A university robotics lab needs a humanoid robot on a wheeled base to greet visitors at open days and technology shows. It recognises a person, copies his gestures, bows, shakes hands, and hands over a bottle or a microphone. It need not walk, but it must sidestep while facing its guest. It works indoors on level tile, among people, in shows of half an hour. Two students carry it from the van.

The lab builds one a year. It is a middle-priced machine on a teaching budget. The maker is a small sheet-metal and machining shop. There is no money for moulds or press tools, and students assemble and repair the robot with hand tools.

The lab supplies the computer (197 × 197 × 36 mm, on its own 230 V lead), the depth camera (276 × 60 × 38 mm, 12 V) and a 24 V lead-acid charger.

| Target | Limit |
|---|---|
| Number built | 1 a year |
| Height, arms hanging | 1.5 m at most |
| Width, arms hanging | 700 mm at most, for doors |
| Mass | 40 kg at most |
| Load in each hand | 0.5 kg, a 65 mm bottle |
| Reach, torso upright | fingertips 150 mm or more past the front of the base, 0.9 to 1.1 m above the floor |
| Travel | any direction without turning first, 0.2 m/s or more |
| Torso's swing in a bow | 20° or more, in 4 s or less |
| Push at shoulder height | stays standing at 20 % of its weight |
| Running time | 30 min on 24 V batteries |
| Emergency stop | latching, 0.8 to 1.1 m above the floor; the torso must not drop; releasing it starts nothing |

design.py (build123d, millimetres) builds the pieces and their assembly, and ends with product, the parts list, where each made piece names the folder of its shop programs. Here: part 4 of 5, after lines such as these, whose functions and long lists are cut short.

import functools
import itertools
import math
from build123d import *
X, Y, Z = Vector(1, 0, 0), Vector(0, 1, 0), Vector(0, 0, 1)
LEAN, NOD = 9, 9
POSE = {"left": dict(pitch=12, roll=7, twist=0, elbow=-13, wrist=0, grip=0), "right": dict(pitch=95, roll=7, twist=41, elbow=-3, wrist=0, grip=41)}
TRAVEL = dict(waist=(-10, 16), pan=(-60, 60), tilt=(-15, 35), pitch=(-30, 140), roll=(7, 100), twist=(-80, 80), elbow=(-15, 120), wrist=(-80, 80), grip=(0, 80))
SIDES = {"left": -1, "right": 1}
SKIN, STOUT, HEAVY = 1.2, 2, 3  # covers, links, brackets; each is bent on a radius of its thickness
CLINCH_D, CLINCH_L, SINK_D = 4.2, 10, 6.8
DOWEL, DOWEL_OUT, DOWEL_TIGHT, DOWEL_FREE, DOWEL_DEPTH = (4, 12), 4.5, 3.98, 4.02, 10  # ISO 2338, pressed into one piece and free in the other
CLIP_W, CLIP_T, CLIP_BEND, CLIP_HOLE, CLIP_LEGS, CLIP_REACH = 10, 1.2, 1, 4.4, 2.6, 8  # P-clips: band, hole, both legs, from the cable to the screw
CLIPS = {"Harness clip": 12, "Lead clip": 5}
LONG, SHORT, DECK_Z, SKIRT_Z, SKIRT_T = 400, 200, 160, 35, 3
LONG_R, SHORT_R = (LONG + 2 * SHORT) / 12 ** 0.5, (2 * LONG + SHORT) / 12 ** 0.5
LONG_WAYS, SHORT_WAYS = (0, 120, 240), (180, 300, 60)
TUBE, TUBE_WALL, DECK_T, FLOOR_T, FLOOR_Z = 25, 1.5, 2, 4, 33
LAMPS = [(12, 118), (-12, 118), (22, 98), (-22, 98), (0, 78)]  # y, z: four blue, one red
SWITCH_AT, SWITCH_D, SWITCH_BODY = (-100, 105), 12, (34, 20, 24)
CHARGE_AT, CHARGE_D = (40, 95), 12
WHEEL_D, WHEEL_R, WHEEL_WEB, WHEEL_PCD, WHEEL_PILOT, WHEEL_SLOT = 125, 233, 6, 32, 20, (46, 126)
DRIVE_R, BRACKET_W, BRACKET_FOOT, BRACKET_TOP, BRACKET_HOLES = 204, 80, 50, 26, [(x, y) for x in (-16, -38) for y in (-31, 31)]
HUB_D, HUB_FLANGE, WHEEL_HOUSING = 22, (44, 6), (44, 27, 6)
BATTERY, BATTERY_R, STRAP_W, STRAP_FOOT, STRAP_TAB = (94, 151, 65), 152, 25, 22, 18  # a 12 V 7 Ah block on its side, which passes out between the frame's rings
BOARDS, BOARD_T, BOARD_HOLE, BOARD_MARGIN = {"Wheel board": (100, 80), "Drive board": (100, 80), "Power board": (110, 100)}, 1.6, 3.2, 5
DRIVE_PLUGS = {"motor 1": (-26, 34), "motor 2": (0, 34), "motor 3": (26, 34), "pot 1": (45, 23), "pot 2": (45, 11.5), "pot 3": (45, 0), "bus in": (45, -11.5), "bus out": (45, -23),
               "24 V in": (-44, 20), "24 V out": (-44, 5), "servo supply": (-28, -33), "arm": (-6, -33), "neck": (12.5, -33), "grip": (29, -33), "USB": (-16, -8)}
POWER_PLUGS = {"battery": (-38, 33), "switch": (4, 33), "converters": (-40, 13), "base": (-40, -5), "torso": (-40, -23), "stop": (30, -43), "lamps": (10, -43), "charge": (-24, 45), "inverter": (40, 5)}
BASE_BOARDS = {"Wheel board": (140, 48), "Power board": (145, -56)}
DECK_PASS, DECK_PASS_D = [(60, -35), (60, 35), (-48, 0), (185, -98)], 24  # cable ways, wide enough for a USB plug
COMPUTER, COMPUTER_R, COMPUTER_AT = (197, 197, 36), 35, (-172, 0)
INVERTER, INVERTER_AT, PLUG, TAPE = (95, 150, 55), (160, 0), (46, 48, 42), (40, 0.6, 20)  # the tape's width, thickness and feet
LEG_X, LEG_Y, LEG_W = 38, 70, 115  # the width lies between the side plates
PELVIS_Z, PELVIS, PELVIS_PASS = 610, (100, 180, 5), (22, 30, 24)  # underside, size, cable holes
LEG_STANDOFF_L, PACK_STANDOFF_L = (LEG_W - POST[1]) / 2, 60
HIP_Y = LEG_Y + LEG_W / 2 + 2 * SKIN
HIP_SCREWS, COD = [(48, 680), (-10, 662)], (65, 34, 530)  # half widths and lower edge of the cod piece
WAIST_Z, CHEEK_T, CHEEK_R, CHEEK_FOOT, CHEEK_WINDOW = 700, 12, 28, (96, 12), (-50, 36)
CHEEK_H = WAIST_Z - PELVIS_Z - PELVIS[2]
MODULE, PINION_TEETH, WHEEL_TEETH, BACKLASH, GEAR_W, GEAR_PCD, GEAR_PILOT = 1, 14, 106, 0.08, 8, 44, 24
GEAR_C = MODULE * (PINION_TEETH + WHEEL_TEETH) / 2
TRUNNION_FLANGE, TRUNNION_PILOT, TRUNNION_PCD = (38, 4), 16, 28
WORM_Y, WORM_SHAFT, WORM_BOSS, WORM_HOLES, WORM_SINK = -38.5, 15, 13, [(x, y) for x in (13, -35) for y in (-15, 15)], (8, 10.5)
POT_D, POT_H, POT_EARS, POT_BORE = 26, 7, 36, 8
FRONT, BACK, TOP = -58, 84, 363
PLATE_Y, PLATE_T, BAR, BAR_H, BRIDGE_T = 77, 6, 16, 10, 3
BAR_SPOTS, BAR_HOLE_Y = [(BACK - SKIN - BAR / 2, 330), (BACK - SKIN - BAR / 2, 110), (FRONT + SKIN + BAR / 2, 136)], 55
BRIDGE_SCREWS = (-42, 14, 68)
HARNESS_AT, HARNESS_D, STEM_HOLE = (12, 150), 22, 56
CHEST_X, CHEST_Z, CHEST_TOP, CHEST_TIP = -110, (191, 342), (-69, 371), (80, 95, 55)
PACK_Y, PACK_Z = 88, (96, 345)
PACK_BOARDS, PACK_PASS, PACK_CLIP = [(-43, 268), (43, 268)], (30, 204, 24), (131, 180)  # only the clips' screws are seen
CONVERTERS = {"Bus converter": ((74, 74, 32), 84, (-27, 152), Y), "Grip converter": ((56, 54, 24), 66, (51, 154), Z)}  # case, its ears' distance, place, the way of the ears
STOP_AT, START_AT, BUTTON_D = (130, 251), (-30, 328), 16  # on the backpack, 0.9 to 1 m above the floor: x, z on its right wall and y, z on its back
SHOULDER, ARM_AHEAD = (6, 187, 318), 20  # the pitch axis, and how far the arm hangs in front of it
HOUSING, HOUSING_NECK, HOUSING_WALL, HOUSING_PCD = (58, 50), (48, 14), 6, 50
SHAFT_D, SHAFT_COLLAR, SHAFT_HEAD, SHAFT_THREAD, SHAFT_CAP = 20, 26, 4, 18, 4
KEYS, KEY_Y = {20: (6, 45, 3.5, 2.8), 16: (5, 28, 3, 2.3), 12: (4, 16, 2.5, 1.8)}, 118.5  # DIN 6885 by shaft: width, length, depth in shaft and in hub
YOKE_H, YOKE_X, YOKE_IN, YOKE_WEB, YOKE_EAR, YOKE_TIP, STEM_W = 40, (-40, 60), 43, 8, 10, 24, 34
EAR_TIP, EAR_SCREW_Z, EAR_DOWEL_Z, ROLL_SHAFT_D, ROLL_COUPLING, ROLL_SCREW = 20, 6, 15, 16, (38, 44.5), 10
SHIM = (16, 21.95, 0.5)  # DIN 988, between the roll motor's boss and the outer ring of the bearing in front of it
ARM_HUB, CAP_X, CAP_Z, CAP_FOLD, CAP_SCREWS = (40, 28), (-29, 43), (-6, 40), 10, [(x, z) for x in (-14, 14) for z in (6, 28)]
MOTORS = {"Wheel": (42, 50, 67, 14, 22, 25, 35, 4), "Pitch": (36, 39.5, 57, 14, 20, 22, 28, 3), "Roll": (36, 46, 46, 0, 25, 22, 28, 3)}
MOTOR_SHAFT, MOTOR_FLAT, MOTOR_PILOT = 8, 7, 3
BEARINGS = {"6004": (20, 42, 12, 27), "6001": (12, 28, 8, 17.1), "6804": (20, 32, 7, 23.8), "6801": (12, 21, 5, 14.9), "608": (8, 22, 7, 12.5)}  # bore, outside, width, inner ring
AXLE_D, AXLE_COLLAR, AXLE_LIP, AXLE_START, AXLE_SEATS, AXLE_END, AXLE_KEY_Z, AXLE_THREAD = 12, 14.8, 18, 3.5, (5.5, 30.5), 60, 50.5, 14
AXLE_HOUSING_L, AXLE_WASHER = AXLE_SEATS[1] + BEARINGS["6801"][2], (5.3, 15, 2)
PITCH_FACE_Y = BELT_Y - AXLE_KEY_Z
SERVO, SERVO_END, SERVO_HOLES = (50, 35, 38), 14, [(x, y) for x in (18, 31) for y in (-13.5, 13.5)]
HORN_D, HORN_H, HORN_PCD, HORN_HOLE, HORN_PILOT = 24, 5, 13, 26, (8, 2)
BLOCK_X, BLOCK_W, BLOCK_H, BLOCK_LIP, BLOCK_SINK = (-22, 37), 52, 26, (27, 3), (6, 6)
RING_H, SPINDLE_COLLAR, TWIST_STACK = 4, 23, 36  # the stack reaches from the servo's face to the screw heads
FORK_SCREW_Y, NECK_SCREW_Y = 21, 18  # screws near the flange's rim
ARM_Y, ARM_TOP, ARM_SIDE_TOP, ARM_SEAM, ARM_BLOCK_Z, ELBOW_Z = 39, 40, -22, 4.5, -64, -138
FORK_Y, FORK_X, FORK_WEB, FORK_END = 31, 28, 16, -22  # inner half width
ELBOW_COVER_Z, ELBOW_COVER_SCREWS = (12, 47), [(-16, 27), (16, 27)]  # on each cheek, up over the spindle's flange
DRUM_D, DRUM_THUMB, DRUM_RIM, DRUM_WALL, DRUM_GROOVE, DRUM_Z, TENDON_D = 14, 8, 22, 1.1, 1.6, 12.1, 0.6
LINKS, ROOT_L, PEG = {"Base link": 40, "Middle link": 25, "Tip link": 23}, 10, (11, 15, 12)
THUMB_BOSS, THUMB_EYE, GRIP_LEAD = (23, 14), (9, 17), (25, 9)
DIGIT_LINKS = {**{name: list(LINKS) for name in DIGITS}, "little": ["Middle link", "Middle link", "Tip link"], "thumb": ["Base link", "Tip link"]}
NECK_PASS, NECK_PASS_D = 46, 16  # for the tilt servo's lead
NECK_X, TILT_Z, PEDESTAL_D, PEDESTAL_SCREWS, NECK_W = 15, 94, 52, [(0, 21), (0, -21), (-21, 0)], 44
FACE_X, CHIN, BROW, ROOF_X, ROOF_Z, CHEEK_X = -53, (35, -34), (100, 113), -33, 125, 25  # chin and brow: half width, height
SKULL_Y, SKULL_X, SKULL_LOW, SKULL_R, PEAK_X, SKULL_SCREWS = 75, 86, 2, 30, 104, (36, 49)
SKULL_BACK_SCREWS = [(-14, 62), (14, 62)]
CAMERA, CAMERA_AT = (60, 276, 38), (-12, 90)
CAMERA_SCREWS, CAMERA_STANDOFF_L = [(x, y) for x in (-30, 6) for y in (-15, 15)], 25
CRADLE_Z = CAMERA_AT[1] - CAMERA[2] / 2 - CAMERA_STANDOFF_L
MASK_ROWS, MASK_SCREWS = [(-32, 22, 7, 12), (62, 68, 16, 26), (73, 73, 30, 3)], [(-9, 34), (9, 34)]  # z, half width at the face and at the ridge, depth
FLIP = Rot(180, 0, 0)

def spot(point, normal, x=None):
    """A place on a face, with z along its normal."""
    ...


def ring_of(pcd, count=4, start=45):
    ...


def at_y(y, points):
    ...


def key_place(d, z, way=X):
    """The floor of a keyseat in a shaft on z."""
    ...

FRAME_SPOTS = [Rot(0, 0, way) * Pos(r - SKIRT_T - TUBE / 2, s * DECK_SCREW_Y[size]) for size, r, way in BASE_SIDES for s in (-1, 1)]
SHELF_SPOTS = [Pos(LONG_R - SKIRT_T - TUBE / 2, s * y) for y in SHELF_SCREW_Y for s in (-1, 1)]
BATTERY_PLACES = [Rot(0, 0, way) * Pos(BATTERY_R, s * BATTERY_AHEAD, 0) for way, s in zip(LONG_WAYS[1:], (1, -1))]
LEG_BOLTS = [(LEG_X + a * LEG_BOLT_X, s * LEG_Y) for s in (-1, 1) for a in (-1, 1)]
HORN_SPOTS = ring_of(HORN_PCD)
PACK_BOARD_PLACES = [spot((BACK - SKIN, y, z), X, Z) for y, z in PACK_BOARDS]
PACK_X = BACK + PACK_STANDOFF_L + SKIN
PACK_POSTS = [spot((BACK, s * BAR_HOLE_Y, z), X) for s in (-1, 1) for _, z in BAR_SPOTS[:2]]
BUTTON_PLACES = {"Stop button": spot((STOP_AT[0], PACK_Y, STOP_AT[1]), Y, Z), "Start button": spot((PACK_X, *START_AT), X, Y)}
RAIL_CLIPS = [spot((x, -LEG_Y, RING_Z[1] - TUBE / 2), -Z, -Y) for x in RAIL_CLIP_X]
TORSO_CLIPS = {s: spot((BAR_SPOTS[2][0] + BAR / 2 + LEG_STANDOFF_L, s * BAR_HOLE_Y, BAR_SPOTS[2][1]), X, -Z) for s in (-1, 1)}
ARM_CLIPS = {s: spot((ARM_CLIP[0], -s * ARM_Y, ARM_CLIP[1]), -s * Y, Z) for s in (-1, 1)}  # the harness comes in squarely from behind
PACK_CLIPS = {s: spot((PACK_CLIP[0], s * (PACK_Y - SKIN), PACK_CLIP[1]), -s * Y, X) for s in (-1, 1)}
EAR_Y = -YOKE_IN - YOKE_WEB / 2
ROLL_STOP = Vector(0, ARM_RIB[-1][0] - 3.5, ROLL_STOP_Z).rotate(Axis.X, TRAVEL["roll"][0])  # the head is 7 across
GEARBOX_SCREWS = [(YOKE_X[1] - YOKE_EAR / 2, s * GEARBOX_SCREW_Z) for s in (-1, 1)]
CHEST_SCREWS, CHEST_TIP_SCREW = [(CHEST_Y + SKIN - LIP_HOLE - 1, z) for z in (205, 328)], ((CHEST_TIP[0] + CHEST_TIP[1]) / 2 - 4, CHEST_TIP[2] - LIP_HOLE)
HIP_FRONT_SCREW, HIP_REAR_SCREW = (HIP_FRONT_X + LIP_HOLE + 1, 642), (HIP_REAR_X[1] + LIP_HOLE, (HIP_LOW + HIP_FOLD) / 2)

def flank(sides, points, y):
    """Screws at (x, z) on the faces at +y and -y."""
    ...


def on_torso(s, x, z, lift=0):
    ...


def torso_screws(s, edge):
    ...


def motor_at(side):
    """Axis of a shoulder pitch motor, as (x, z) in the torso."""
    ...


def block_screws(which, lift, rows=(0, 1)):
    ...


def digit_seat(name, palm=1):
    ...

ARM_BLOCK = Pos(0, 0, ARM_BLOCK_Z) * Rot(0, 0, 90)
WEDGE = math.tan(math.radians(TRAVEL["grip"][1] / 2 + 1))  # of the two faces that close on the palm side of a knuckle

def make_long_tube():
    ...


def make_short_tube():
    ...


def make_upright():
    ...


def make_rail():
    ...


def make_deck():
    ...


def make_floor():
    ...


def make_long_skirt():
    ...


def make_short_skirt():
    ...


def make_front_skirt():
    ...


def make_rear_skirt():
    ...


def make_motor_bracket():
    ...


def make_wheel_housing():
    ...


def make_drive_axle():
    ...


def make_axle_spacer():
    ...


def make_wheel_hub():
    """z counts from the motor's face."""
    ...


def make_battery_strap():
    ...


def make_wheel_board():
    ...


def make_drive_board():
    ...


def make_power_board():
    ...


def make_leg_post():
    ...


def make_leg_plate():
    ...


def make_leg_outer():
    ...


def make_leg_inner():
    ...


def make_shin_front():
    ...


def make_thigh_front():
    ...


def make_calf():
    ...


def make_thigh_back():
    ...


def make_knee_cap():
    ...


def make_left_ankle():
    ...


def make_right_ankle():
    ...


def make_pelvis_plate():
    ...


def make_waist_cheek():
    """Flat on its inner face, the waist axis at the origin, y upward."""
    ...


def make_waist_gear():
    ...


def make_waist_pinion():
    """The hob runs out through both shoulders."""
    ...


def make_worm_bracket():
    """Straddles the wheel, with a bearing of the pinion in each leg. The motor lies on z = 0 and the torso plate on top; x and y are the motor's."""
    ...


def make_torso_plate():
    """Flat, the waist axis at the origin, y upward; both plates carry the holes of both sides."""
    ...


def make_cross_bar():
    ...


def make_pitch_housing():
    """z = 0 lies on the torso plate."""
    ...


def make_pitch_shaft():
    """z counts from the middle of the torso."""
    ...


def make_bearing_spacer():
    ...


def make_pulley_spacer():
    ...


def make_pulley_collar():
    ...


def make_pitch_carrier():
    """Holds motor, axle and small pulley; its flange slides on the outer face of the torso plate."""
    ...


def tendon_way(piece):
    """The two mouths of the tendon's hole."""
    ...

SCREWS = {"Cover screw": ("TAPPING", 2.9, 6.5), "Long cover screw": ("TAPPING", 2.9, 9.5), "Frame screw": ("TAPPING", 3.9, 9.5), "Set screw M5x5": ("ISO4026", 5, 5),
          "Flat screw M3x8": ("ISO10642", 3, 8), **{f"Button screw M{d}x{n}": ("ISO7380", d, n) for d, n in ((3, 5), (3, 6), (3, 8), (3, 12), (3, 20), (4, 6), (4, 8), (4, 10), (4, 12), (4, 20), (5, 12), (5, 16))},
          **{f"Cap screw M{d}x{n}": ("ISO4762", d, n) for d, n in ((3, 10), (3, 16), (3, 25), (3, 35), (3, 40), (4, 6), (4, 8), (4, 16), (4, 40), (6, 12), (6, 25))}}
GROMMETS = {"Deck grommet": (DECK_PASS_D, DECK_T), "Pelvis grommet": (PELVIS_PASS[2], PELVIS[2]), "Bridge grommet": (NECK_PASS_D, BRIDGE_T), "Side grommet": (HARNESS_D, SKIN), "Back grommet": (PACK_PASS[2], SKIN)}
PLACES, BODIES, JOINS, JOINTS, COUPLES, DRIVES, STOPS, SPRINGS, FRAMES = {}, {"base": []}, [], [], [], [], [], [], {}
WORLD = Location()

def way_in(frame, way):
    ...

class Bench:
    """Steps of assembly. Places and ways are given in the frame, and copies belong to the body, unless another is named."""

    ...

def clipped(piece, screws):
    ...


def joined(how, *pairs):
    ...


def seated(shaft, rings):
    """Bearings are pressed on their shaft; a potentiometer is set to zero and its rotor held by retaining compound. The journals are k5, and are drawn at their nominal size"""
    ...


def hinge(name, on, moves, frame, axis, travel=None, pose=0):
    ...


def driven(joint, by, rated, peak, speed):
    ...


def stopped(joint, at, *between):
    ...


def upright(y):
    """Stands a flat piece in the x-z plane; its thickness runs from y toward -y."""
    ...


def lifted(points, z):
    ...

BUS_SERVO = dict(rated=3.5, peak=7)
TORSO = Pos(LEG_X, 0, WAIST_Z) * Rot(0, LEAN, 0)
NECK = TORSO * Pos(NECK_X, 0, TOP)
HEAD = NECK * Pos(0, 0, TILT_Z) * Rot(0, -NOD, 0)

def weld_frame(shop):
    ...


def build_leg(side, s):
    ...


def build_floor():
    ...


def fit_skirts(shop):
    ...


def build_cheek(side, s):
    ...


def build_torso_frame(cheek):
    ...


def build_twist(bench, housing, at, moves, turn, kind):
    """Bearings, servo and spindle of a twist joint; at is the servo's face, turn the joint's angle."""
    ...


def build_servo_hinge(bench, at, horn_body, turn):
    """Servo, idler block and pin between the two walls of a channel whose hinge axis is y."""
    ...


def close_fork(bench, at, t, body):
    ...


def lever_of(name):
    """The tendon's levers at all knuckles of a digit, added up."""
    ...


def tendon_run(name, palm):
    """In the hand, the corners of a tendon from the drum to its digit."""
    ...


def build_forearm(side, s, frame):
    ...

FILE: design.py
def build_arm(side, s, frame):
    body, fork, pose = f"{side} upper arm", f"{side} fork", POSE[side]
    arm, out = Bench(body, body, frame), Rot(0, 0, 90 * (1 - s))
    at, twist = out * ARM_BLOCK, s * pose["twist"]
    servo, spindle_in = build_twist(arm, arm.put("Twist block", at), at, fork, twist, "Arm")
    driven(f"{side} arm twist", servo(arm), speed=90, **BUS_SERVO)
    arm.screws("Cap screw M3x25", [at * spot((x, y, BLOCK_SINK[1] - BLOCK_H), -Z) for x, y in SERVO_HOLES])
    screws, elbow = spindle_in(arm), Rot(0, 0, twist) * Pos(0, 0, ELBOW_Z)
    arm.put("Elbow fork", elbow, -Z, 20, fork)
    arm.screws("Cap screw M3x35", screws, fork)
    arm.screws("Button screw M3x8", [Rot(0, 0, twist) * spot((0, k * FORK_SCREW_Y, ARM_BLOCK_Z - TWIST_STACK), -Z) for k in (-1, 1)], fork)
    for piece, way, which, t, screw in (("Arm outer", s, "long", STOUT, "Button screw M3x8"), ("Arm inner", -s, "short", SKIN, "Button screw M3x6")):
        arm.put(piece, out, way * Y, 50)
        arm.screws(screw, [at * p for p in block_screws(which, t)])
    arm.clips("Harness clip", "Frame screw", [ARM_CLIPS[s]])
    arm.put("Arm hub", out * upright(0) * Rot(0, 90, 0), Z, 60)
    arm.put("Shoulder cap", Pos(0, 0, sum(CAP_Z) / 2) * (WORLD if s > 0 else FLIP), s * Y, 20)
    arm.screws("Button screw M4x10", flank((s,), CAP_SCREWS, ARM_Y + SKIN))
    bent = elbow * Rot(0, pose["elbow"], 0)
    arm.take(build_forearm(side, s, frame * bent), way_in(elbow, -Z), 70)
    close_fork(arm, elbow, HEAVY, fork)
    for k in (-1, 1):
        arm.put("Elbow cover", elbow * upright(k * (FORK_Y + HEAVY) + SKIN * (k > 0)), way_in(elbow, k * Y), 10, fork)
    arm.screws("Button screw M3x5", [elbow * p for p in flank((-1, 1), ELBOW_COVER_SCREWS, FORK_Y + HEAVY + SKIN)], fork)
    hinge(f"{side} arm twist", body, fork, frame * Pos(0, 0, ARM_BLOCK_Z - BLOCK_H), s * Z, TRAVEL["twist"], pose["twist"])
    hinge(f"{side} elbow", fork, f"{side} forearm", frame * elbow, Y, TRAVEL["elbow"], pose["elbow"])
    FRAMES[body], FRAMES[fork] = frame, frame * elbow
    return arm


def fit_shoulder(shop, side, s):
    body, arm, pose, back = f"{side} yoke", f"{side} upper arm", POSE[side], YOKE_X[1] - YOKE_EAR
    pitched = TORSO * Pos(SHOULDER[0], s * SHOULDER[1], SHOULDER[2]) * Rot(0, pose["pitch"], 0) * Pos(-ARM_AHEAD, 0, 0)
    frame, rolled = pitched * (WORLD if s > 0 else FLIP), pitched * Rot(s * pose["roll"], 0, 0)
    yoke, joint, ear = Bench(body, body, frame), Bench(f"{side} shoulder", body, frame), spot((YOKE_X[0], 0, 0), -X, Y)
    piece = yoke.put("Shoulder yoke")
    turning = [yoke.bearing("608", ear * Pos(0, 0, -YOKE_EAR), X, piece, arm, 15)]
    stop = yoke.screws("Cap screw M4x8", [spot((YOKE_X[0] + YOKE_EAR, ROLL_STOP.Y, s * ROLL_STOP.Z), X)])[0]
    yoke.dowels(piece, [spot((back, EAR_Y, k * EAR_DOWEL_Z), X) for k in (-1, 1)])
    joint.take(yoke, Y, 70)
    joint.put("Shaft cap", spot((ARM_AHEAD, -YOKE_IN, 0), Y), Y, 20)
    joint.put("Hex screw M6x16", spot((ARM_AHEAD, SHAFT_CAP - YOKE_IN, 0), Y), Y, 20)
    joint.take(build_arm(side, s, rolled), Y, 120)
    stopped(f"{side} shoulder roll", TRAVEL["roll"][0] - pose["roll"], f"Arm outer-{len(PLACES['Arm outer'])}", stop)
    axis = frame.inverse() * rolled * spot((0, 0, 0), X, Z)
    shaft = Bench(f"{side} roll shaft", arm, frame * axis)
    shaft.piece = shaft.put("Roll shaft")
    shaft.put("Roll key", key_place(ROLL_SHAFT_D, 0, -X), -X, 8)
    joint.take(shaft, X, 110)
    joint.screws("Button screw M5x12", [axis * spot((ARM_HUB[1] / 2, 0, 0), X)], arm)
    seated(shaft.piece, [*turning, joint.pot(ear, arm)])
    drive, face = Bench(f"{side} roll drive", body, frame), spot((YOKE_X[1], 0, 0), -X, Y)
    ring = drive.bearing("6801", face * Pos(0, 0, MOTOR_PILOT), X, drive.put("Motor ear", face * FLIP), arm, 10)
    drive.put("Shim ring", face * Pos(0, 0, MOTOR_PILOT - SHIM[2]), X, 10)
    joined("glue", (ring, shaft.piece))  # retaining compound
    motor = drive.unit(X, 30, ("Roll motor", face, None), ("Roll motor shaft", axis * spot((0, 0, YOKE_X[1]), -Z, X), arm))
    drive.screws("Cap screw M3x16", [face * p for p in lifted(ring_of(MOTORS["Roll"][6]), YOKE_EAR)])
    joint.take(drive, X, 40)
    joint.screws("Button screw M4x20", [spot((YOKE_X[1], EAR_Y, k * EAR_SCREW_Z), X) for k in (-1, 1)])
    joint.screws("Set screw M5x5", [axis * spot((MOTOR_FLAT - MOTOR_SHAFT / 2 + 5, 0, z), X) for z in ROLL_COUPLING], arm)  # they take the play out of the socket
    joint.put("Gearbox cover", WORLD, Y, 40)
    joint.screws("Cap screw M4x6", flank((1,), GEARBOX_SCREWS, EAR_TIP + SKIN))
    shop.steps += joint.steps
    hinge(f"{side} shoulder pitch", "torso", body, pitched * Pos(ARM_AHEAD, 0, 0), Y, TRAVEL["pitch"], pose["pitch"])
    hinge(f"{side} shoulder roll", body, arm, pitched, s * X, TRAVEL["roll"], pose["roll"])
    driven(f"{side} shoulder roll", motor, 8, 12, 60)
    FRAMES[body] = pitched


def build_neck():
    neck, at = Bench("neck", "torso", NECK), FLIP
    housing = Bench("neck pedestal", "torso", NECK)
    servo, spindle_in = build_twist(housing, housing.put("Neck pedestal", at), at, "neck", 0, "Neck")
    neck.grommets("Bridge grommet", neck.put("Bridge", Pos(-NECK_X, 0, 0)), [Pos(NECK_PASS, 0, BRIDGE_T)])
    driven("neck pan", servo(neck), speed=90, **BUS_SERVO)
    neck.screws("Flat screw M3x8", lifted(SERVO_HOLES, BRIDGE_T))
    neck.take(housing, Z, 20)
    neck.screws("Cap screw M3x10", [spot((x, y, 0), -Z) for x, y in PEDESTAL_SCREWS])
    screws, tilt = spindle_in(neck), Pos(0, 0, TILT_Z)
    for piece in ("Neck servo bracket", "Neck idler bracket"):
        neck.put(piece, tilt, Z, 20, "neck")
    neck.screws("Cap screw M3x35", screws, "neck")
    neck.screws("Button screw M3x8", [Pos(0, s * NECK_SCREW_Y, TWIST_STACK) for s in (-1, 1)], "neck")
    neck.body = "neck"
    driven("neck tilt", build_servo_hinge(neck, tilt, "head", -NOD), speed=60, **BUS_SERVO)
    hinge("neck pan", "torso", "neck", NECK, Z, TRAVEL["pan"])
    hinge("neck tilt", "neck", "head", NECK * tilt, -Y, TRAVEL["tilt"], NOD)
    return neck


def fit_head(shop):
    head, eyes, face = [Bench(name, "head", HEAD) for name in ("head", "eyes", "face")]
    eyes.put("Camera", Pos(CAMERA_AT[0], 0, CAMERA_AT[1]))
    eyes.along("Camera standoff", [spot((x, y, CRADLE_Z + CAMERA_STANDOFF_L), -Z) for x, y in CAMERA_SCREWS], 10)
    eyes.put("Camera cradle", WORLD, -Z, 50)
    eyes.screws("Button screw M4x8", [spot((x, y, CRADLE_Z - STOUT), -Z) for x, y in CAMERA_SCREWS])
    head.take(eyes, Z, 50)
    close_fork(head, WORLD, STOUT, "head")
    plate = face.put("Face plate")
    joined("glue", (plate, face.put("Visor", spot((FACE_X + SKIN, 0, 0), X, Y), X, 90)))
    head.take(face, -X, 90)
    head.put("Mask", Pos(FACE_X, 0, 0), -X, 20)
    head.screws("Long cover screw", [spot((FACE_X + SKIN + STOUT, y, z), X) for y, z in MASK_SCREWS])
    head.put("Skull", WORLD, X, 70)
    head.screws("Cover screw", [spot((SKULL_X, y, z), X) for y, z in SKULL_BACK_SCREWS])
    roof = head.put("Roof", WORLD, Z, 30)
    head.screws("Cover screw", flank((-1, 1), [(x, ROOF_Z - 11) for x in SKULL_SCREWS], SKULL_Y + SKIN))
    joined("glue", (roof, head.put("Crest", Pos(0, 0, ROOF_Z) * upright(HEAVY / 2), Z, 15)))
    shop.steps += head.steps


def dress_torso(shop):
    torso = Bench("torso", "torso", TORSO)
    torso.put("Torso front", WORLD, -X, 40)
    torso.screws("Button screw M4x8", [spot((FRONT, s * BAR_HOLE_Y, BAR_SPOTS[2][1]), -X) for s in (-1, 1)])
    fitted = Bench("backpack", "torso", TORSO)
    pack = fitted.put("Backpack")
    for piece, place in BUTTON_PLACES.items():
        fitted.along(piece, [place], 40)
        fitted.along("Stop button nut", [place * Pos(0, 0, -SKIN) * FLIP], 40)
    fitted.along("Lead clip", clipped("Lead clip", PACK_CLIPS.values()), 20)
    fitted.screws("Button screw M4x8", flank((-1, 1), [PACK_CLIP], PACK_Y))
    fitted.along("Nut M4", [p * Pos(0, 0, CLIP_LEGS) for p in PACK_CLIPS.values()], 8)
    torso.take(fitted, X, 70)
    torso.screws("Button screw M4x8", [p * Pos(0, 0, PACK_STANDOFF_L + SKIN) for p in PACK_POSTS])
    for side, s in SIDES.items():
        joined("glue", *[(pack, torso.put(piece, upright(s * PACK_Y + STOUT * (s > 0)), s * Y, 10)) for piece in ("Upper trim", "Lower trim")])
        torso.grommets("Side grommet", torso.put(f"{side.title()} torso side", path=[way_in(TORSO, move) for move in ((0, s * 25, 0), (0, 0, 50), (0, s * 40, 0))]), [on_torso(s, *HARNESS_AT)])
        torso.screws("Cover screw", torso_screws(s, "back") + torso_screws(s, "front"))
        torso.put(f"{side.title()} chest wing", WORLD, s * Y, 40)
        torso.screws("Long cover screw", torso_screws(s, "wing"))
        torso.put(f"{side.title()} chest plate", WORLD, -X, 60)
        torso.screws("Cover screw", [spot((CHEST_X, s * y, z), -X) for y, z in CHEST_SCREWS] + [spot((FRONT - SKIN, s * CHEST_TIP_SCREW[0], CHEST_TIP_SCREW[1]), -X)])
    shop.steps += torso.steps


def fit_hip_skirt(shop):
    for side, s in SIDES.items():
        shop.put(f"{side.title()} hip plate", WORLD, s * Y, 50)
        shop.screws("Cover screw", flank((s,), HIP_SCREWS, HIP_Y))
    shop.put("Hip front", WORLD, -X, 50)
    shop.screws("Cover screw", flank((-1, 1), [HIP_FRONT_SCREW], HIP_Y))
    shop.put("Hip back", WORLD, X, 60)
    shop.screws("Cover screw", flank((-1, 1), [HIP_REAR_SCREW], HIP_Y))


def build_robot():
    shop = Bench("robot", "base")
    weld_frame(shop)
    deck = shop.put("Deck", Pos(0, 0, DECK_Z), Z, 20)
    shop.screws("Frame screw", [Pos(0, 0, DECK_Z) * p for p in FRAME_SPOTS])
    shop.grommets("Deck grommet", deck, lifted(DECK_PASS, DECK_Z))
    for side, s in SIDES.items():
        shop.take(build_leg(side, s), Z, 30)
    shop.along("Cap screw M6x12", [spot((*p, DECK_Z - DECK_T - STOUT), -Z) for p in LEG_BOLTS], TUBE + 14)
    shop.clips("Lead clip", "Frame screw", RAIL_CLIPS)
    shop.take(build_floor(), -Z, 140)
    shop.screws("Frame screw", [Pos(0, 0, FLOOR_Z - FLOOR_T) * p * FLIP for p in FRAME_SPOTS + SHELF_SPOTS])
    fit_skirts(shop)
    shop.grommets("Pelvis grommet", shop.put("Pelvis plate", Pos(LEG_X, 0, PELVIS_Z), Z, 100), lifted([(LEG_X + PELVIS_PASS[0], s * PELVIS_PASS[1]) for s in (-1, 1)], PELVIS_Z + PELVIS[2]))
    cheeks = {s: build_cheek(side, s) for side, s in SIDES.items()}
    for cheek in cheeks.values():
        shop.take(cheek, Z, 100)
    shop.along("Cap screw M6x25", lifted(LEG_BOLTS, WAIST_Z - CHEEK_H + CHEEK_FOOT[1]), 2 * CHEEK_H)
    shop.take(build_torso_frame(cheeks[-1]), way_in(TORSO, Z), 120)
    for s, cheek in cheeks.items():
        at = TORSO * spot((0, s * (PLATE_Y + PLATE_T), 0), -s * Y, X)
        trunnion = shop.put("Trunnion", at, s * Y, 35, "torso")
        if s > 0:
            seated(trunnion, [cheek.rotor])
        shop.screws("Button screw M4x10", [at * FLIP * p for p in lifted(ring_of(TRUNNION_PCD), TRUNNION_FLANGE[1])], "torso")
    shop.take(build_neck(), way_in(TORSO, Z), 60)
    shop.screws("Flat screw M3x8", [TORSO * Pos(x, s * (PLATE_Y + PLATE_T / 2), TOP + BRIDGE_T) for x in BRIDGE_SCREWS for s in (-1, 1)], "torso")
    dress_torso(shop)
    fit_hip_skirt(shop)
    for side, s in SIDES.items():
        fit_shoulder(shop, side, s)
    fit_head(shop)
    at, feed = Pos(*COMPUTER_AT, DECK_Z), Pos(*INVERTER_AT, DECK_Z)
    joined("glue", (shop.unit(Z, 50, ("Computer", at, None), ("Computer base", at, None))[1], deck), (inverter := shop.put("Inverter", feed, Z, 40), deck))  # adhesive pads
    joined("press", (shop.put("Mains plug", feed * Pos(0, 0, INVERTER[2]), Z, 40), inverter))  # the socket's spring contacts grip its pins
    joined("glue", (shop.put("Plug tape", feed * Pos((TAPE[0] - PLUG[0]) / 2, 0, 0), Z, 75), inverter))
    return shop.steps


PINION_PHASE = (180 - WHEEL_TEETH * (LEAN + 90)) % 360 / PINION_TEETH  # a tooth stands in a gap of the wheel
TENDON_STROKE = 2 * lever_of("index") * (WEDGE - math.sin(math.radians(1)) * math.hypot(1, WEDGE))  # it runs straight across each knuckle, from mouth to mouth
CURL_RATIO = math.radians(TRAVEL["grip"][1]) * (DRUM_D + TENDON_D) / 2 / TENDON_STROKE  # of a finger joint to the drum
THUMB_SHARE = (DRUM_THUMB + TENDON_D) / (DRUM_D + TENDON_D) * lever_of("index") / lever_of("thumb")
RETURN_SPRINGS = {"Return spring": 0, "Bent return spring": POSE["right"]["grip"], "Bent thumb spring": round(POSE["right"]["grip"] * THUMB_SHARE)}  # one spring, as it sits in the open and in the closing hand
ORDER = build_robot()


def copies(piece, shape):
    return [place * shape for place in PLACES[piece]]


def sidestep(way):
    """The base goes that far to its right; the rear wheels turn half as far as the front one."""
    return {"roll": way, **{f"wheel {k}": round(-math.degrees(way / WHEEL_D), 1) for k in (2, 3)}}


def depth_of(joint):
    return 0 if joint["on"] == "base" else 1 + depth_of(next(j for j in JOINTS if j["moves"] == joint["on"]))


# ======== What each piece is ========
AL, SHEET_AL, STEEL = "aluminium 6061-T6", "aluminium 5052-H32", "steel C45"
WHITE, BLACK, BLUE, NAVY = "white paint", "black paint", "#1666d2 paint", "#252c4a plastic"
MADE = [(AL, "aluminium", ["Long tube", "Short tube", "Upright", "Rail", "Wheel hub", "Leg post", "Leg plate", "Pelvis plate", "Waist cheek", "Torso plate", "Cross bar", "Pitch housing", "Bearing spacer", "Pulley spacer",
                           "Arm hub", "Twist block", "Bearing ring", "Wrist spindle", "Neck spindle", "Wheel housing", "Pitch carrier", "Worm bracket", "Spindle spacer", "Grip drum"]),
        (AL, WHITE, ["Bridge", "Neck pedestal", "Shoulder yoke", "Motor ear"]),
        ("aluminium 7075-T6", "aluminium", ["Waist gear"]),
        (SHEET_AL, "aluminium", ["Floor", "Motor bracket", "Battery strap", "Forearm strap", "Camera cradle"]),
        (SHEET_AL, WHITE, ["Leg outer", "Leg inner", "Shin front", "Thigh front", "Calf", "Thigh back", "Torso front", "Torso back", "Left torso side", "Right torso side", "Left chest wing", "Right chest wing",
                           "Tail flap", "Arm outer", "Arm inner", "Shoulder cap", "Gearbox cover", "Elbow fork", "Elbow cover", "Forearm shell", "Forearm side", "Neck servo bracket", "Neck idler bracket", "Face plate", "Roof", "Skull"]),
        (SHEET_AL, BLACK, ["Deck", "Knee cap", "Left ankle", "Right ankle", "Left hip plate", "Right hip plate", "Hip front", "Hip back", "Backpack"]),
        (SHEET_AL, BLUE, ["Left chest plate", "Right chest plate"]),
        ("alloy steel 42CrMo4", "steel", ["Waist pinion", "Drive axle"]),  # from bar bought quenched and tempered
        (STEEL, "steel", ["Trunnion", "Pitch shaft", "Shaft cap", "Roll shaft", "Idler pin", "Axle spacer", "Pulley collar"]),
        ("brass C360", "brass", ["Arm spindle"]),
        ("acrylic", "black plastic", ["Long skirt", "Short skirt", "Front skirt", "Rear skirt", "Visor"]),
        ("acrylic", "#1666d2 plastic", ["Upper trim", "Lower trim", "Crest"]),
        ("acetal (POM)", "black plastic", ["Idler block"]),
        ("PA12", NAVY, ["Left palm", "Right palm", "Left palm cover", "Right palm cover", "Finger root", *LINKS]),
        ("PA12", "white plastic", ["Mask"]),
        ("FR4", "green plastic", list(BOARDS))]
PIECES = {name: {"folder": name.lower().replace(" ", "_"), "material": material, "finish": finish} for material, finish, names in MADE for name in names}
PIECES["Backpack"]["inside"] = WHITE


def tapped(d, points, start, end):
    return [{"male": False, "d": d, "pitch": {3: 0.5, 4: 0.7}[d], "from": [*p, start], "to": [*p, end]} for p in points]


def bought(name, *parts):
    """Each part as (piece, material, finish, grams) or with its threads as well."""
    for piece, material, finish, grams, *threads in parts:
        PIECES[piece] = {"bought": name, "material": material, "finish": finish, "grams": grams, **({"threads": threads[0]} if threads else {})}


def gearmotor(kind, name, finish, grams):
    pcd, thread = MOTORS[kind][6:]
    bought(name, (f"{kind} motor", "steel", finish, grams, tapped(thread, ring_of(pcd), 0, -2 * thread - 1)), (f"{kind} motor shaft", "steel", "steel", 11))


# Every machine screw and set screw is put in with medium thread locker.
PIECES.update({name: {"bought": f"{kind} {d}x{length}" if kind == "TAPPING" else f"{kind} M{d}x{length}", "finish": "zinc steel"} for name, (kind, d, length) in SCREWS.items()})
PIECES["Cap screw M4x6"]["finish"] = "blackened steel"
PIECES["Hex screw M6x16"] = {"bought": "ISO4017 M6x16", "finish": "zinc steel"}
PIECES.update({f"Bearing {size} {half}": {"bought": f"BEARING {size}"} for size in BEARINGS for half in ("outer", "inner")})
PIECES.update({"Board standoff": {"bought": f"STANDOFF M3x{CLINCH_L}"}, "Stop button nut": {"bought": "ISO4035 M16x1"}, "Main switch nut": {"bought": "ISO4035 M12x1"},
               "Nut M4": {"bought": "ISO4032 M4", "finish": "zinc steel"}, "Dowel": {"bought": f"ISO2338 {DOWEL[0]}x{DOWEL[1]}"},
               "Blue lamp": {"bought": "LED 5", "finish": "#3050ff plastic"}, "Red lamp": {"bought": "LED 5", "finish": "red plastic"}})
gearmotor("Wheel", "planetary gear motor 42 mm, 24 V, 2.8 A, 100:1, 60 rpm, 5 N m, encoder", "steel", 640)
gearmotor("Pitch", "planetary gear motor 36 mm, 24 V, 1 A, 100:1, 60 rpm, 3 N m, encoder", "steel", 409)
gearmotor("Roll", "planetary gear motor 36 mm, 24 V, 20 W, four stages 516:1, 12 rpm, 8 N m", "aluminium", 350)
bought("self-locking worm gear motor 5840, 24 V, 0.6 A, 10 rpm, 3.5 N m, flatted shaft", ("Waist motor", "zinc alloy", "zinc", 390, tapped(4, WORM_HOLES, 0, -7)), ("Waist motor shaft", "steel", "steel", 8))
bought("bus servo 50 x 35 x 38, 12 V, 3 A, 200:1 metal gears, 3.5 N m working, 7 N m stall, position sensor",
       ("Bus servo", "PA6-GF30", "black plastic", 118, tapped(3, SERVO_HOLES, 0, -6.5) + tapped(3, SERVO_HOLES, -SERVO[2], 6.5 - SERVO[2])), ("Servo horn", "aluminium", "aluminium", 8, tapped(3, HORN_SPOTS, HORN_H, -2)))
bought("hobby servo standard 65 g, digital, 270 deg, 3.2 N m", ("Grip servo", "PA6-GF30", "black plastic", 64), ("Grip servo spline", "brass", "brass", 0.8, tapped(3, [(0, 0)], 15.4, 10.2)))
bought("omni wheel 125 mm, double row, 18 rubber rollers, 30 kg", ("Omni wheel", "PA6-GF30", "grey plastic", 230), ("Omni rollers", "rubber", "black rubber", 130))
bought("hollow-shaft potentiometer 10k, bore 8", ("Potentiometer", "PBT-GF30", "grey plastic", 5), ("Potentiometer rotor", "PBT-GF30", "grey plastic", 1))
bought("timing pulley HTD 5M, 16 teeth, 15 mm belt, two flanges, no hub, bore 12, keyway", ("Small pulley", "aluminium 6061", "aluminium", 17))
bought("timing pulley HTD 5M, 48 teeth, 15 mm belt, bore 20, keyway", ("Large pulley", "aluminium 6061", "aluminium", 195))
bought("timing belt HTD 5M, 15 wide, endless, 350 long, 70 teeth", ("Belt", "rubber", "black rubber", 19))
PIECES["Belt"]["flexible"] = True
KEY_PIECES = {"Key": SHAFT_D, "Roll key": ROLL_SHAFT_D, "Axle key": AXLE_D}
for piece, shaft in KEY_PIECES.items():
    width, length = KEYS[shaft][:2]
    bought(f"parallel key DIN6885 A {width} x {width} x {length}, steel C45", (piece, STEEL, "steel", round(width * width * length * 0.0075, 1)))
bought("thick washer DIN7349 M5, 15 x 2, zinc steel", ("Axle washer", "steel", "zinc steel", 2.4))
bought("shim ring DIN988 16 x 22 x 0.5, steel", ("Shim ring", "steel", "steel", 0.7))
for piece, d in CLIPS.items():
    bought(f"nylon P-clip {d} mm, {CLIP_W} wide, M4, black", (piece, "PA6", "black plastic", round(0.35 + d / 20, 2)))
    PIECES[piece]["flexible"] = True

for piece, curl in RETURN_SPRINGS.items():
    bought("torsion spring 0.7 x 6, 6 turns, music wire, 0.4 N mm/deg" + f", wound up {30 + curl} deg as fitted", (piece, "spring steel", "steel", 0.4))
bought("tension spring 0.8 x 6 x 19, music wire, 2.45 N/mm, 4 N initial tension", ("Line spring", "spring steel", "steel", 0.9))
for piece, (hole, t) in GROMMETS.items():
    bought(f"rubber grommet for a {hole} mm hole in {t:g} mm sheet", (piece, "rubber", "black rubber", round(hole * (t + 6) / 150, 1)))
bought("hinge pin 2 x 16, knurled 4 long at one end", ("Finger pin", "stainless steel 304", "blackened steel", 0.4))
for piece, length in (("Leg standoff", LEG_STANDOFF_L), ("Pack standoff", PACK_STANDOFF_L), ("Camera standoff", CAMERA_STANDOFF_L)):
    bought(f"male-female hexagon standoff M4 x {length:g} + 6, 7 across flats, aluminium", (piece, "aluminium", "aluminium", round(length * 0.11, 1), [*tapped(4, [(0, 0)], length, length - 10), {"male": True, "d": 4, "pitch": 0.7, "from": [0, 0, 0], "to": [0, 0, -6]}]))
bought("sealed lead-acid battery 12 V 7 Ah, 151 x 65 x 94", ("Battery", "ABS", "dark grey plastic", 2100))
bought("spring-loaded flanged ball transfer unit, 15 mm ball, 29 high at 10 N, 10 N/mm, 3 mm further to its stop, two holes 38 apart, 30 kg", ("Ball castor", "steel", "zinc steel", 38), ("Castor plunger", "steel", "steel", 26))
bought("snap-in charging socket 5.5 x 2.1, 12 mm hole, 30 V 5 A", ("Charging socket", "PA6", "black plastic", 4))
bought("step-down converter 24 V to 12 V, 30 A", ("Bus converter", "aluminium", "aluminium", 300))
bought("step-down converter 24 V to 7.4 V, 10 A", ("Grip converter", "aluminium", "aluminium", 110))
bought("Mac mini computer 197 x 197 x 36, 230 V 85 W", ("Computer", "aluminium", "aluminium", 1120), ("Computer base", "PC-ABS", "black plastic", 100))
bought("sine-wave inverter 24 V to 230 V, 150 W, socket on top, 150 x 95 x 55", ("Inverter", "aluminium", "aluminium", 700))
bought("angled mains plug 230 V, two pins, on the computer's lead", ("Mains plug", "ABS V0", "white plastic", 70))
bought("adhesive cloth tape, 40 wide", ("Plug tape", "fabric", "#1c3fa0 fabric", 3))
bought("Kinect depth camera, 12 V 12 W, without its foot", ("Camera", "ABS", "black plastic", 450, tapped(4, [(x - CAMERA_AT[0], y) for x, y in CAMERA_SCREWS], -CAMERA[2] / 2, 8 - CAMERA[2] / 2)))
panel_thread = lambda d, start, end: [{"male": True, "d": d, "pitch": 1, "from": [0, 0, start], "to": [0, 0, end]}]
bought("emergency stop button 16 mm, 30 mm head, twist release, 2 NC, 24 V 3 A", ("Stop button", "PA6", "red plastic", 20, panel_thread(BUTTON_D, 0, -14)))
bought("panel push button 16 mm, momentary, flush, 1 NO, 24 V 3 A", ("Start button", "stainless steel 304", "steel", 14, panel_thread(BUTTON_D, 0, -15)))
bought("toggle switch 24 V 50 A, one pole, M12 bush, screw terminals", ("Main switch", "bakelite", "black plastic", 42, panel_thread(SWITCH_D, 12, 0)))
for side in SIDES:
    bought(f"knitted glove, {side}", (f"{side.title()} glove", "fabric", "#252c4a fabric", 15))


# ======== Cables ========
def run(body, frame, *points):
    return [(body, (frame * Pos(*p)).position) for p in points]


def cable(d, colour, *runs):
    """Straight from corner to corner, each corner rounded as widely as its two legs allow. Several colours give as many single cores, side by side within d. A corner may name the diameter of the bundle that it bends with."""
    bodies, points, bundles = zip(*[(*corner, d)[:3] for stretch in runs for corner in stretch])
    legs, cores = [b - a for a, b in zip(points, points[1:])], colour.split()
    need = [0, *[math.tan(math.radians(a.get_angle(b) / 2)) for a, b in zip(legs, legs[1:])], 0]
    core = d if len(cores) == 1 else round(d / (1 + 1 / math.sin(math.pi / len(cores))), 1)
    for n, colour in enumerate(cores):
        aside = Plane(points[0], z_dir=legs[0]).x_dir.rotate(Axis((0, 0, 0), legs[0]), 360 * n / len(cores)) * (d - core) / 2
        stop = lambda k, shift, leg: [bodies[k], [round(v, 2) for v in points[k] + aside + leg.normalized() * shift], [round(v, 4) for v in leg.normalized()]]
        through = [stop(0, 0, legs[0])]
        for k in range(1, len(legs)):
            radius = min(12 * bundles[k], *[0.98 * legs[j].length / (need[j] + need[j + 1] + 1e-6) for j in (k - 1, k)])
            through.append(stop(k, -radius * need[k], legs[k - 1]))
            if need[k] > 0.01:
                aside = aside.rotate(Axis((0, 0, 0), legs[k - 1].cross(legs[k])), legs[k - 1].get_angle(legs[k]))
                through.append(stop(k, radius * need[k], legs[k]))
        CABLES.append({"d": core, "finish": f"{colour} rubber", "through": through + [stop(-1, 0, legs[-1])]})


def spiral_wrap(d, *runs):
    """A sleeve, and on it the turns of its band."""
    band, pitch = 3, 12
    cable(d - 2, "black", *runs)
    for body, group in itertools.groupby(CABLES[-1]["through"], key=lambda stop: stop[0]):
        stops, r, through = [(Vector(point), Vector(way)) for _, point, way in group], (d - band) / 2, []
        path = Wire([Edge.make_line(a, b) if u.get_angle(v) < 0.5 else Edge.make_tangent_arc(a, u, b) for (a, u), (b, v) in zip(stops, stops[1:])])
        aside, quarters = Plane((0, 0, 0), z_dir=stops[0][1]).x_dir, round(4 * path.length / pitch)
        for k in range(quarters + 1):
            point, way = path @ (k / quarters), path % (k / quarters)
            aside = way.cross(aside).normalized()
            through.append([body, [round(v, 2) for v in point + aside * r], [round(v, 4) for v in (way * pitch + way.cross(aside) * math.tau * r).normalized()]])
        CABLES.append({"d": band, "finish": "black rubber", "through": through})


def in_clip(body, place, piece, *along):
    """Points on the cable that a P-clip holds."""
    return run(body, place, *[(-CLIPS[piece] / 2 - CLIP_REACH, y, CLIPS[piece] / 2 + CLIP_T) for y in along])


def in_base(*points):
    return run("base", WORLD, *points)


def in_torso(*points):
    return run("torso", TORSO, *points)


def base_plug(board, name, height, pin=0):
    """From a plug on a board in the base, or one of its pins, up to that height."""
    at = Pos(*BASE_BOARDS[f"{board} board"]) * Pos(*(POWER_PLUGS if board == "Power" else DRIVE_PLUGS)[name]) * Pos(pin, 0)
    return run("base", at, (0, 0, FLOOR_Z - FLOOR_T + CLINCH_L + BOARD_T + 6), (0, 0, height))


def pack_plug(s, name, height):
    return run("torso", TORSO * PACK_BOARD_PLACES[s > 0] * Pos(*DRIVE_PLUGS[name]), (0, 0, CLINCH_L + BOARD_T + 6), (0, 0, height))


def into_torso(s, dy, dz, height, x=58):
    """From that height in the backpack, through one of the two holes in the torso's back."""
    return in_torso(*[(at, s * (PACK_PASS[0] + dy), PACK_PASS[1] + dz) for at in (BACK - SKIN + height, x)])


def from_pack(s, name, height, hole, dy, dz, x=58):
    return pack_plug(s, name, height) + into_torso(hole, dy, dz, height, x)


def past_clip(s):
    """Down the backpack's side wall through its clip, and round to the hole in the torso's back."""
    return in_clip("torso", TORSO * PACK_CLIPS[s], "Lead clip", s * 35, -s * 35) + in_torso((BACK + 54, s * PACK_PASS[0], 145))


def down_leg(s, dx, z):
    """From the torso past the waist, with a bow of slack, and down a leg to that height."""
    x, y = DECK_PASS[1]
    return in_torso((54 + dx, s * 30, 95), (36 + dx, s * 8, 25)) + in_base((x + dx, s * PELVIS_PASS[1], 660), (x + dx, s * PELVIS_PASS[1], 590), (x + dx, s * y, 500), (x + dx, s * y, z))


def wire_base():
    terminal = lambda k, s: run("base", BATTERY_PLACES[k] * Pos(-BATTERY[0] / 2, (1 - 2 * k) * (14 - BATTERY[1] / 2), FLOOR_Z + BATTERY[2] / 2 + s * 22), (-3, 0, 0), (-26 + 6 * s, 0, 0), (-26 + 6 * s, 0, 52 - 20 * s))
    cable(4.5, "black", terminal(0, -1), terminal(1, 1)[::-1])
    cable(4.5, "red", terminal(0, 1), in_base((60, 10, 116)), base_plug("Power", "battery", 100, 3.6)[::-1])
    cable(4.5, "black", terminal(1, -1), in_base((30, -8, 96)), base_plug("Power", "battery", 92, -3.6)[::-1])
    for s, colour in ((-1, "black"), (1, "red")):
        y, z = CHARGE_AT[0] + s * 3, CHARGE_AT[1]
        cable(1.6, colour, base_plug("Power", "charge", 80 + s, s * 1.25), in_base((176, y, 80 + s), (188, y, z), (LONG_R - 20, y, z)))
        y, z = SWITCH_AT[0] + s * 10, SWITCH_AT[1]
        cable(4.5, "red", base_plug("Power", "switch", z, s * 3.6), in_base((165 + s * 5, y, z), (LONG_R - SKIRT_T - SWITCH_BODY[2] - 4, y, z)))
    cable(5, "red", base_plug("Power", "base", 80), in_base((84, -20, 80)), base_plug("Wheel", "24 V in", 90)[::-1])
    lamp = lambda k, s: in_base(*[(x - SHORT_R, s * 1.25 - LAMPS[k][0], LAMPS[k][1]) for x in (8, 18)])
    for n, (k, s, colour) in enumerate(((0, -1, "blue"), (2, -1, "black"), (4, -1, "red"), (4, 1, "black"))):
        beside_it = Pos(0, *ring_of(1.8)[n])
        rail = in_clip("base", beside_it * RAIL_CLIPS[0], "Lead clip", -140) + in_clip("base", beside_it * RAIL_CLIPS[1], "Lead clip", 25)
        cable(1.2, colour, base_plug("Power", "lamps", 116, 2.5 * n - 3.75), rail, run("base", beside_it, (40 - SHORT_R, -49, 129), (18 - SHORT_R, -49, 129)), lamp(k, s)[::-1])
    for a, b in (((0, 1), (1, -1)), ((1, 1), (3, 1)), ((3, -1), (2, 1))):  # the blue lamps in series
        cable(1, "blue", lamp(*a), lamp(*b)[::-1])
    for k, way in enumerate(SHORT_WAYS, 1):
        rear = DRIVE_R - AXLE_HOUSING_L + WHEEL_HOUSING[2] - sum(MOTORS["Wheel"][1:4]) - 3
        cable(4, "black", base_plug("Wheel", f"motor {k}", 88 + 5 * k), run("base", Rot(0, 0, way), (rear - 22, 0, 88 + 5 * k), (rear - 22, 0, WHEEL_D / 2), (rear, 0, WHEEL_D / 2)))
    port = lambda x, out: run("base", Pos(*COMPUTER_AT, DECK_Z + 23) * Pos(x, -COMPUTER[1] / 2, 0), (0, 2, 0), (0, -out, -4))
    usb = run("base", Pos(*BASE_BOARDS["Wheel board"]) * Pos(*DRIVE_PLUGS["USB"], FLOOR_Z + 22), (0, 0, 0), (-16, 0, 0))
    cable(4, "white", port(17, 40), in_base((-85, -150, 164), (-55, -100, 185), (-52, -50, 195), (*DECK_PASS[2], 195), (*DECK_PASS[2], 108), (70, 20, 100)), usb[::-1])
    plug = run("base", Pos(*INVERTER_AT, DECK_Z + INVERTER[2] + 30) * Pos(-PLUG[0] / 2, 0, 0), (0, 0, 0), (-35, 0, 0))
    cable(5.5, "white", port(-51, 52), in_base((-150, -160, 168), (-62, -108, 205), (-62, 0, 205), (-32, 0, 201)), plug[::-1])
    cable(4, "red", base_plug("Power", "inverter", 120), in_base((*DECK_PASS[3], 120), (*DECK_PASS[3], 185), (DECK_PASS[3][0], INVERTER_AT[1] - INVERTER[1] / 2, 185)))
    return port(0, 58) + in_base((-80, -172, 164), (-42, -105, 175), (-40, 0, 170), (-18, 0, 170), (20, 0, 172), (DECK_PASS[1][0] + 5, DECK_PASS[1][1], 172))


def wire_torso(camera_end):
    def lead(name, y, height):
        """From the upper side of a converter."""
        case, _, (at, z), way = CONVERTERS[f"{name} converter"]
        top = z + case[way == Y] / 2
        return in_torso((BACK + 12, at + y, top), (BACK + 12, at + y, top + 20), (BACK + height, at + y, top + 20))

    cable(8, "black", lead("Bus", 27, 52), into_torso(-1, -4, 3, 52, 48), down_leg(-1, 0, 96), base_plug("Power", "converters", 96)[::-1])
    cable(4, "red black", lead("Bus", 33, 36), lead("Grip", -3, 36)[::-1])
    cable(6, "red", pack_plug(-1, "24 V in", 50), into_torso(-1, 3, -3, 50, 55), down_leg(-1, 7, 106), base_plug("Power", "torso", 106)[::-1])
    button = lambda piece, out: run("torso", TORSO * BUTTON_PLACES[piece], (0, 0, -32), (0, 0, -out))
    cable(5, "grey", button("Stop button", PACK_Y + 40), past_clip(-1), in_torso((BACK + 54, 4 - PACK_PASS[0], 170)), into_torso(-1, -3, -3, 55, 61), down_leg(-1, -4, 116), base_plug("Power", "stop", 88)[::-1])
    cable(3, "grey grey", button("Start button", 46), in_torso((PACK_X - 46, 12, START_AT[1]), (STOP_AT[0], 12, START_AT[1] - 8), (STOP_AT[0], 12, STOP_AT[1] + 4), (STOP_AT[0], PACK_Y - 32, STOP_AT[1] + 4)))
    cable(4, "blue", from_pack(1, "bus in", 54, 1, -5, -5, 52), down_leg(1, -2, 112), base_plug("Wheel", "bus out", 112)[::-1])
    cable(5, "red", pack_plug(-1, "24 V out", 40), pack_plug(1, "24 V in", 40)[::-1])
    cable(4, "blue", pack_plug(1, "bus out", 36), pack_plug(-1, "bus in", 36)[::-1])
    for s in SIDES.values():
        cable(5.6, "yellow black", lead("Bus", -28 + 4 * s, 42), pack_plug(s, "servo supply", 43)[::-1])
        cable(3.6, "orange black", lead("Grip", 16 + 3 * s, 36), pack_plug(s, "servo supply", 37)[::-1])
    for side, s in SIDES.items():
        (x, z), rear = motor_at(side), s * (PITCH_FACE_Y - sum(MOTORS["Pitch"][1:4]) - 3)
        cable(4, "black", from_pack(s, "motor 1", 46, -s, 6, 2), in_torso((x, -s * 74, 185), (x, -s * 74, z), (x, rear, z)))
        y = s * (PLATE_Y - HOUSING[1] - POT_H / 2)
        cable(2.5, POT_CORES, from_pack(s, "pot 1", 32, s, -6, 6), in_torso((58, y, SHOULDER[2]), (SHOULDER[0] + POT_D / 2, y, SHOULDER[2])))
    cable(3.2, "black black", from_pack(-1, "motor 3", 42, -1, -8, 0), in_torso((0, WORM_Y + 16.5, 192), (0, WORM_Y + 16.5, GEAR_C + 98)))
    y = LEG_Y - CHEEK_T / 2 - POT_H / 2
    cable(2.5, POT_CORES, from_pack(1, "pot 3", 30, 1, 2, -8), in_torso((50, 45, 95), (25, y - 4, 60)), in_base((LEG_X, y, WAIST_Z + 40), (LEG_X, y, WAIST_Z + POT_D / 2)))
    socket = lambda s, out: run("torso", NECK, (24, s * 13, -SERVO[2] / 2), (24, s * out, -SERVO[2] / 2))
    cable(BUS_D, BUS_CORES, from_pack(-1, "neck", 34, -1, -1, 7, 60), in_torso((60, -38, 300)), socket(-1, 38)[::-1])
    cable(BUS_D, BUS_CORES, socket(1, 32), run("torso", NECK, (NECK_PASS, 32, -19), (NECK_PASS, 0, -16), (NECK_PASS, 0, 25)), run("neck", NECK, (62, -14, 45), (48, 7, TILT_Z - 24), (13, 7, TILT_Z - 24)))
    rear = CAMERA_AT[0] + CAMERA[0] / 2
    from_head = lambda y: run("head", HEAD, (rear, y, CAMERA_AT[1]), (52, y, CAMERA_AT[1]), (52, y, 0)) + in_torso((92, y, 405), (84, y, 385), (112, y, 345), (BACK + 54, y, 290))
    cable(4.5, "black", from_head(-3), past_clip(1), into_torso(1, 0, -2, 55, 58), down_leg(1, 5, 200)[:-1], camera_end[::-1])
    cable(3.4, "black black", from_head(2), pack_plug(1, "neck", 50)[::-1])


def wire_arm(side, s):
    frame = lambda body: lambda *points: run(f"{side} {body}", FRAMES[f"{side} {body}"], *[(x, s * y, z) for x, y, z in points])
    yoke, arm, fork, forearm, hand = map(frame, ("yoke", "upper arm", "fork", "forearm", "hand"))
    raised, (x, _, z) = POSE[side]["pitch"] > 45, in_clip("torso", TORSO_CLIPS[s], "Harness clip", 0)[0][1]
    bow = [(-2, 200, 130), (-70, 214, 171), (-107, 197, 223)] if raised else [(24, 282, 170), (38, 243, 242), (29, 208, 241)]

    def harness(a, b):
        """From the clip in the torso, through its side and round a free bow of 328 mm, to the clip on the arm. At full pitch and roll the arm takes up 308 mm of it, in bends of three diameters."""
        corners = (in_torso((x + a, s * 44, z + b), (x + a, s * 132, z + b), *[(u + a, s * v, w + b) for u, v, w in bow])
                   + in_clip(f"{side} upper arm", FRAMES[f"{side} upper arm"] * ARM_CLIPS[s] * Pos(a, 0, b), "Harness clip", -s * 54, s * 7))
        return [corners[0], *[(*corner, CLIPS["Harness clip"] - 2) for corner in corners[1:-1]], corners[-1]]

    def in_wrap(a, b):
        return in_torso((46 + a, s * 26, 180), (40 + a, s * 26, z + b), (x + a + 12, s * 42, z + b)) + harness(a, b)

    spiral_wrap(CLIPS["Harness clip"], harness(0, 0))
    twist = lambda k: arm((k * 13, 24, ARM_BLOCK_Z + SERVO[2] / 2), (k * 22, 24, ARM_BLOCK_Z + SERVO[2] / 2), (k * 22, -22, -40), (k * 4, -30, -44))
    elbow_servo = lambda *points: forearm(*at_y(s * (BLOCK_W - SERVO[2]) / 2, points))  # both forearms are alike, so its sockets lie toward +y on either side
    cable(BUS_D, BUS_CORES, from_pack(s, "arm", 35, s, 3, -2), in_wrap(2, 0), arm((1, -46, -70), (3, -44, -54)), twist(1)[::-1])
    cable(BUS_D, BUS_CORES, twist(-1), arm((-4, -36, -62), (-6, -48, -78), (-2, -52, -100), (24, -58, -125), (62, -44, -150), (64, -14, -112)), fork((44, 2, 22)), elbow_servo((46, -24), (13, -24)))
    cable(BUS_D, BUS_CORES, elbow_servo((-13, -24), (-22, -24), (-22, -39), (-4, -39)), forearm((24, 22, -52), (24, 22, -79), (24, 13, -79)))  # close round the servo, so that it passes under the fork's web
    cable(3.4, "#8a4a1c red #c8641e", from_pack(s, "grip", 36, s, 7, -4), in_wrap(-1.5, -2), arm((1, -45, -74), (4, -52, -96), (38, -50, -116), (60, -24, -118)), fork((52, 0, 16), (68, 5, -12)), forearm((56, 5, -36), (44, 5, -50), (39, 5, -96), (38.5, 5, -130)),
          hand((38, -GRIP_LEAD[1], -6), (22, -GRIP_LEAD[1], -6), (22, -GRIP_LEAD[1], -19), (21, -1, -28), (21, -1, -66), (18, 15, -66), (18, 18, -17), (0, 18, -16), (0, 18, -20)))  # the loop in the palm allows the forearm's twist
    rear = YOKE_X[1] + sum(MOTORS["Roll"][1:3]) - 6
    cable(3.2, "red black", from_pack(s, "motor 2", 48, s, 2, 4), in_wrap(-1, 2.5), arm((-1, -49, -72), (-3, -44, -52), (2, -29, -40), (8, -28, -14), (42, -24, -14)), yoke((52, -12, -55), (84, -12, -108), (96, -22, -28), (rear, -34, 0), (rear, -20, 0)))
    cable(2.2, POT_CORES, from_pack(s, "pot 2", 28, s, -3, 2), in_wrap(-3, 0.5), arm((-16, -45, -72), (-34, -45, -42)), yoke((YOKE_X[0] - POT_H / 2, 0, -30), (YOKE_X[0] - POT_H / 2, 0, -POT_D / 2)))
    for name, links in DIGIT_LINKS.items():  # braided line closes a digit, and the springs in its knuckles open it. The turn that the line makes round the drum isn't drawn
        start, *corners = tendon_run(name, -s)
        line = run(f"{side} drum", FRAMES[f"{side} hand"], start) + run(f"{side} hand", FRAMES[f"{side} hand"], *corners) + run(f"{side} hand", FRAMES[f"{side} hand"] * digit_seat(name, -s), *tendon_way("Finger root"))
        for n, piece in enumerate(links, 1):
            line += run(f"{side} {name} {n}", FRAMES[f"{side} {name} {n}"], *tendon_way(piece))
        cable(TENDON_D, "white", line)


# Rails: two 12 V 7 Ah batteries in series give 24 V, 37 A at the most, through a 40 A fuse, the 50 A main switch and two 40 A relays in series, on 4 mm2 leads. Behind the relays, three branches leave the power board:
#   wheels 8.7 A (10 A fuse), torso motors 7.4 A (10 A fuse), converters 16 A (20 A fuse). The converters in the backpack give 12 V 30 A (eight bus servos and the camera, 25 A) and
#   7.4 V 10 A (two grip servos, 8 A). On each drive board the arm's servos have a 10 A fuse, the neck's 7 A, both on 0.75 mm2 cores, and the grip servo 5 A. Each board makes its own 5 V.
# Stop: each relay's coil runs through its own contact of the stop button. The start button feeds both contacts: one relay closes at once, a resistor behind its contact charges the rail,
#   and the other closes 0.1 s later. The rail then holds both through a diode, so releasing the stop button starts nothing, and with the stop latched the start button feeds nothing.
#   Each controller reads the rail, and drops its commands when it falls. No joint has a friction brake: after a stop the waist's worm locks, and 10 ohms across the rail brake wheels and
#   shoulders through their motors, so that the base slows by about 0.8 m/s2 and the arms sink slowly. The wheel board ramps its speeds at the same rate.
# The computer takes 230 V from the inverter, whose own branch leaves the power board ahead of the relays, behind a 10 A fuse, so that it runs on after a stop. Its 230 V parts are
# double-insulated bought units. A 2 A lead-acid charger plugs into the
# rear skirt, behind a 3 A fuse.
# A lead with several cores in one sheath is drawn as one cable, and the plugs on the boards aren't drawn
# Wheel board:       three 2.9 A bridges and encoder inputs for the wheel motors (six-core leads); USB to the computer; RS-485 up the right leg. Power and the buttons' lead go up the left leg.
# Left drive board:  bridges for left shoulder pitch (2 A, with encoder), left shoulder roll (1.25 A) and waist (0.94 A), each limited at its drive's peak torque; inputs for both left
#                    shoulder pots; servo bus to the left arm (arm twist, elbow and forearm twist in a chain) and to the neck (pan, tilt); pulses for the left grip servo.
# Right drive board: the same for the right arm, and the input of the waist pot. The arm leads leave the torso in a spiral wrap.
# Camera: USB through the backpack and the right leg to the computer, 12 V from the right drive board's neck plug. Lamps: from the power board.
CABLES, POT_CORES, BUS_D, BUS_CORES = [], "grey grey black", 4.8, "#8a4a1c black black black"
wire_torso(wire_base())
for side, s in SIDES.items():
    wire_arm(side, s)


if __name__ == "__main__":
    assembly = Compound(children=[
        *copies("Long tube", make_long_tube()),  # Long tube
        *copies("Short tube", make_short_tube()),  # Short tube
        *copies("Rail", make_rail()),  # Rail
        *copies("Upright", make_upright()),  # Upright
        *copies("Deck", make_deck()),  # Deck
        *copies("Leg post", make_leg_post()),  # Leg post
        *copies("Leg plate", make_leg_plate()),  # Leg plate
        *copies("Left ankle", make_left_ankle()),  # Left ankle
        *copies("Leg outer", make_leg_outer()),  # Leg outer
        *copies("Leg inner", make_leg_inner()),  # Leg inner
        *copies("Knee cap", make_knee_cap()),  # Knee cap
        *copies("Shin front", make_shin_front()),  # Shin front
        *copies("Thigh front", make_thigh_front()),  # Thigh front
        *copies("Calf", make_calf()),  # Calf
        *copies("Thigh back", make_thigh_back()),  # Thigh back
        *copies("Right ankle", make_right_ankle()),  # Right ankle
        *copies("Floor", make_floor()),  # Floor
        *copies("Wheel board", make_wheel_board()),  # Wheel board
        *copies("Drive board", make_drive_board()),  # Drive board
        *copies("Power board", make_power_board()),  # Power board
        *copies("Motor bracket", make_motor_bracket()),  # Motor bracket
        *copies("Wheel housing", make_wheel_housing()),  # Wheel housing
        *copies("Axle spacer", make_axle_spacer()),  # Axle spacer
        *copies("Drive axle", make_drive_axle()),  # Drive axle
        *copies("Wheel hub", make_wheel_hub()),  # Wheel hub
        *copies("Battery strap", make_battery_strap()),  # Battery strap
        *copies("Rear skirt", make_rear_skirt()),  # Rear skirt
        *copies("Long skirt", make_long_skirt()),  # Long skirt
        *copies("Front skirt", make_front_skirt()),  # Front skirt
        *copies("Short skirt", make_short_skirt()),  # Short skirt
        *copies("Pelvis plate", make_pelvis_plate()),  # Pelvis plate
        *copies("Waist cheek", make_waist_cheek()),  # Waist cheek
        *copies("Waist gear", make_waist_gear()),  # Waist gear
        *copies("Torso plate", make_torso_plate()),  # Torso plate
        *copies("Pitch housing", make_pitch_housing()),  # Pitch housing
        *copies("Bearing spacer", make_bearing_spacer()),  # Bearing spacer
        *copies("Pitch shaft", make_pitch_shaft()),  # Pitch shaft
        *copies("Pitch carrier", make_pitch_carrier()),  # Pitch carrier
        *copies("Pulley collar", make_pulley_collar()),  # Pulley collar
        *copies("Pulley spacer", make_pulley_spacer()),  # Pulley spacer
        *copies("Worm bracket", make_worm_bracket()),  # Worm bracket
        *copies("Waist pinion", make_waist_pinion()),  # Waist pinion
        *copies("Cross bar", make_cross_bar()),  # Cross bar
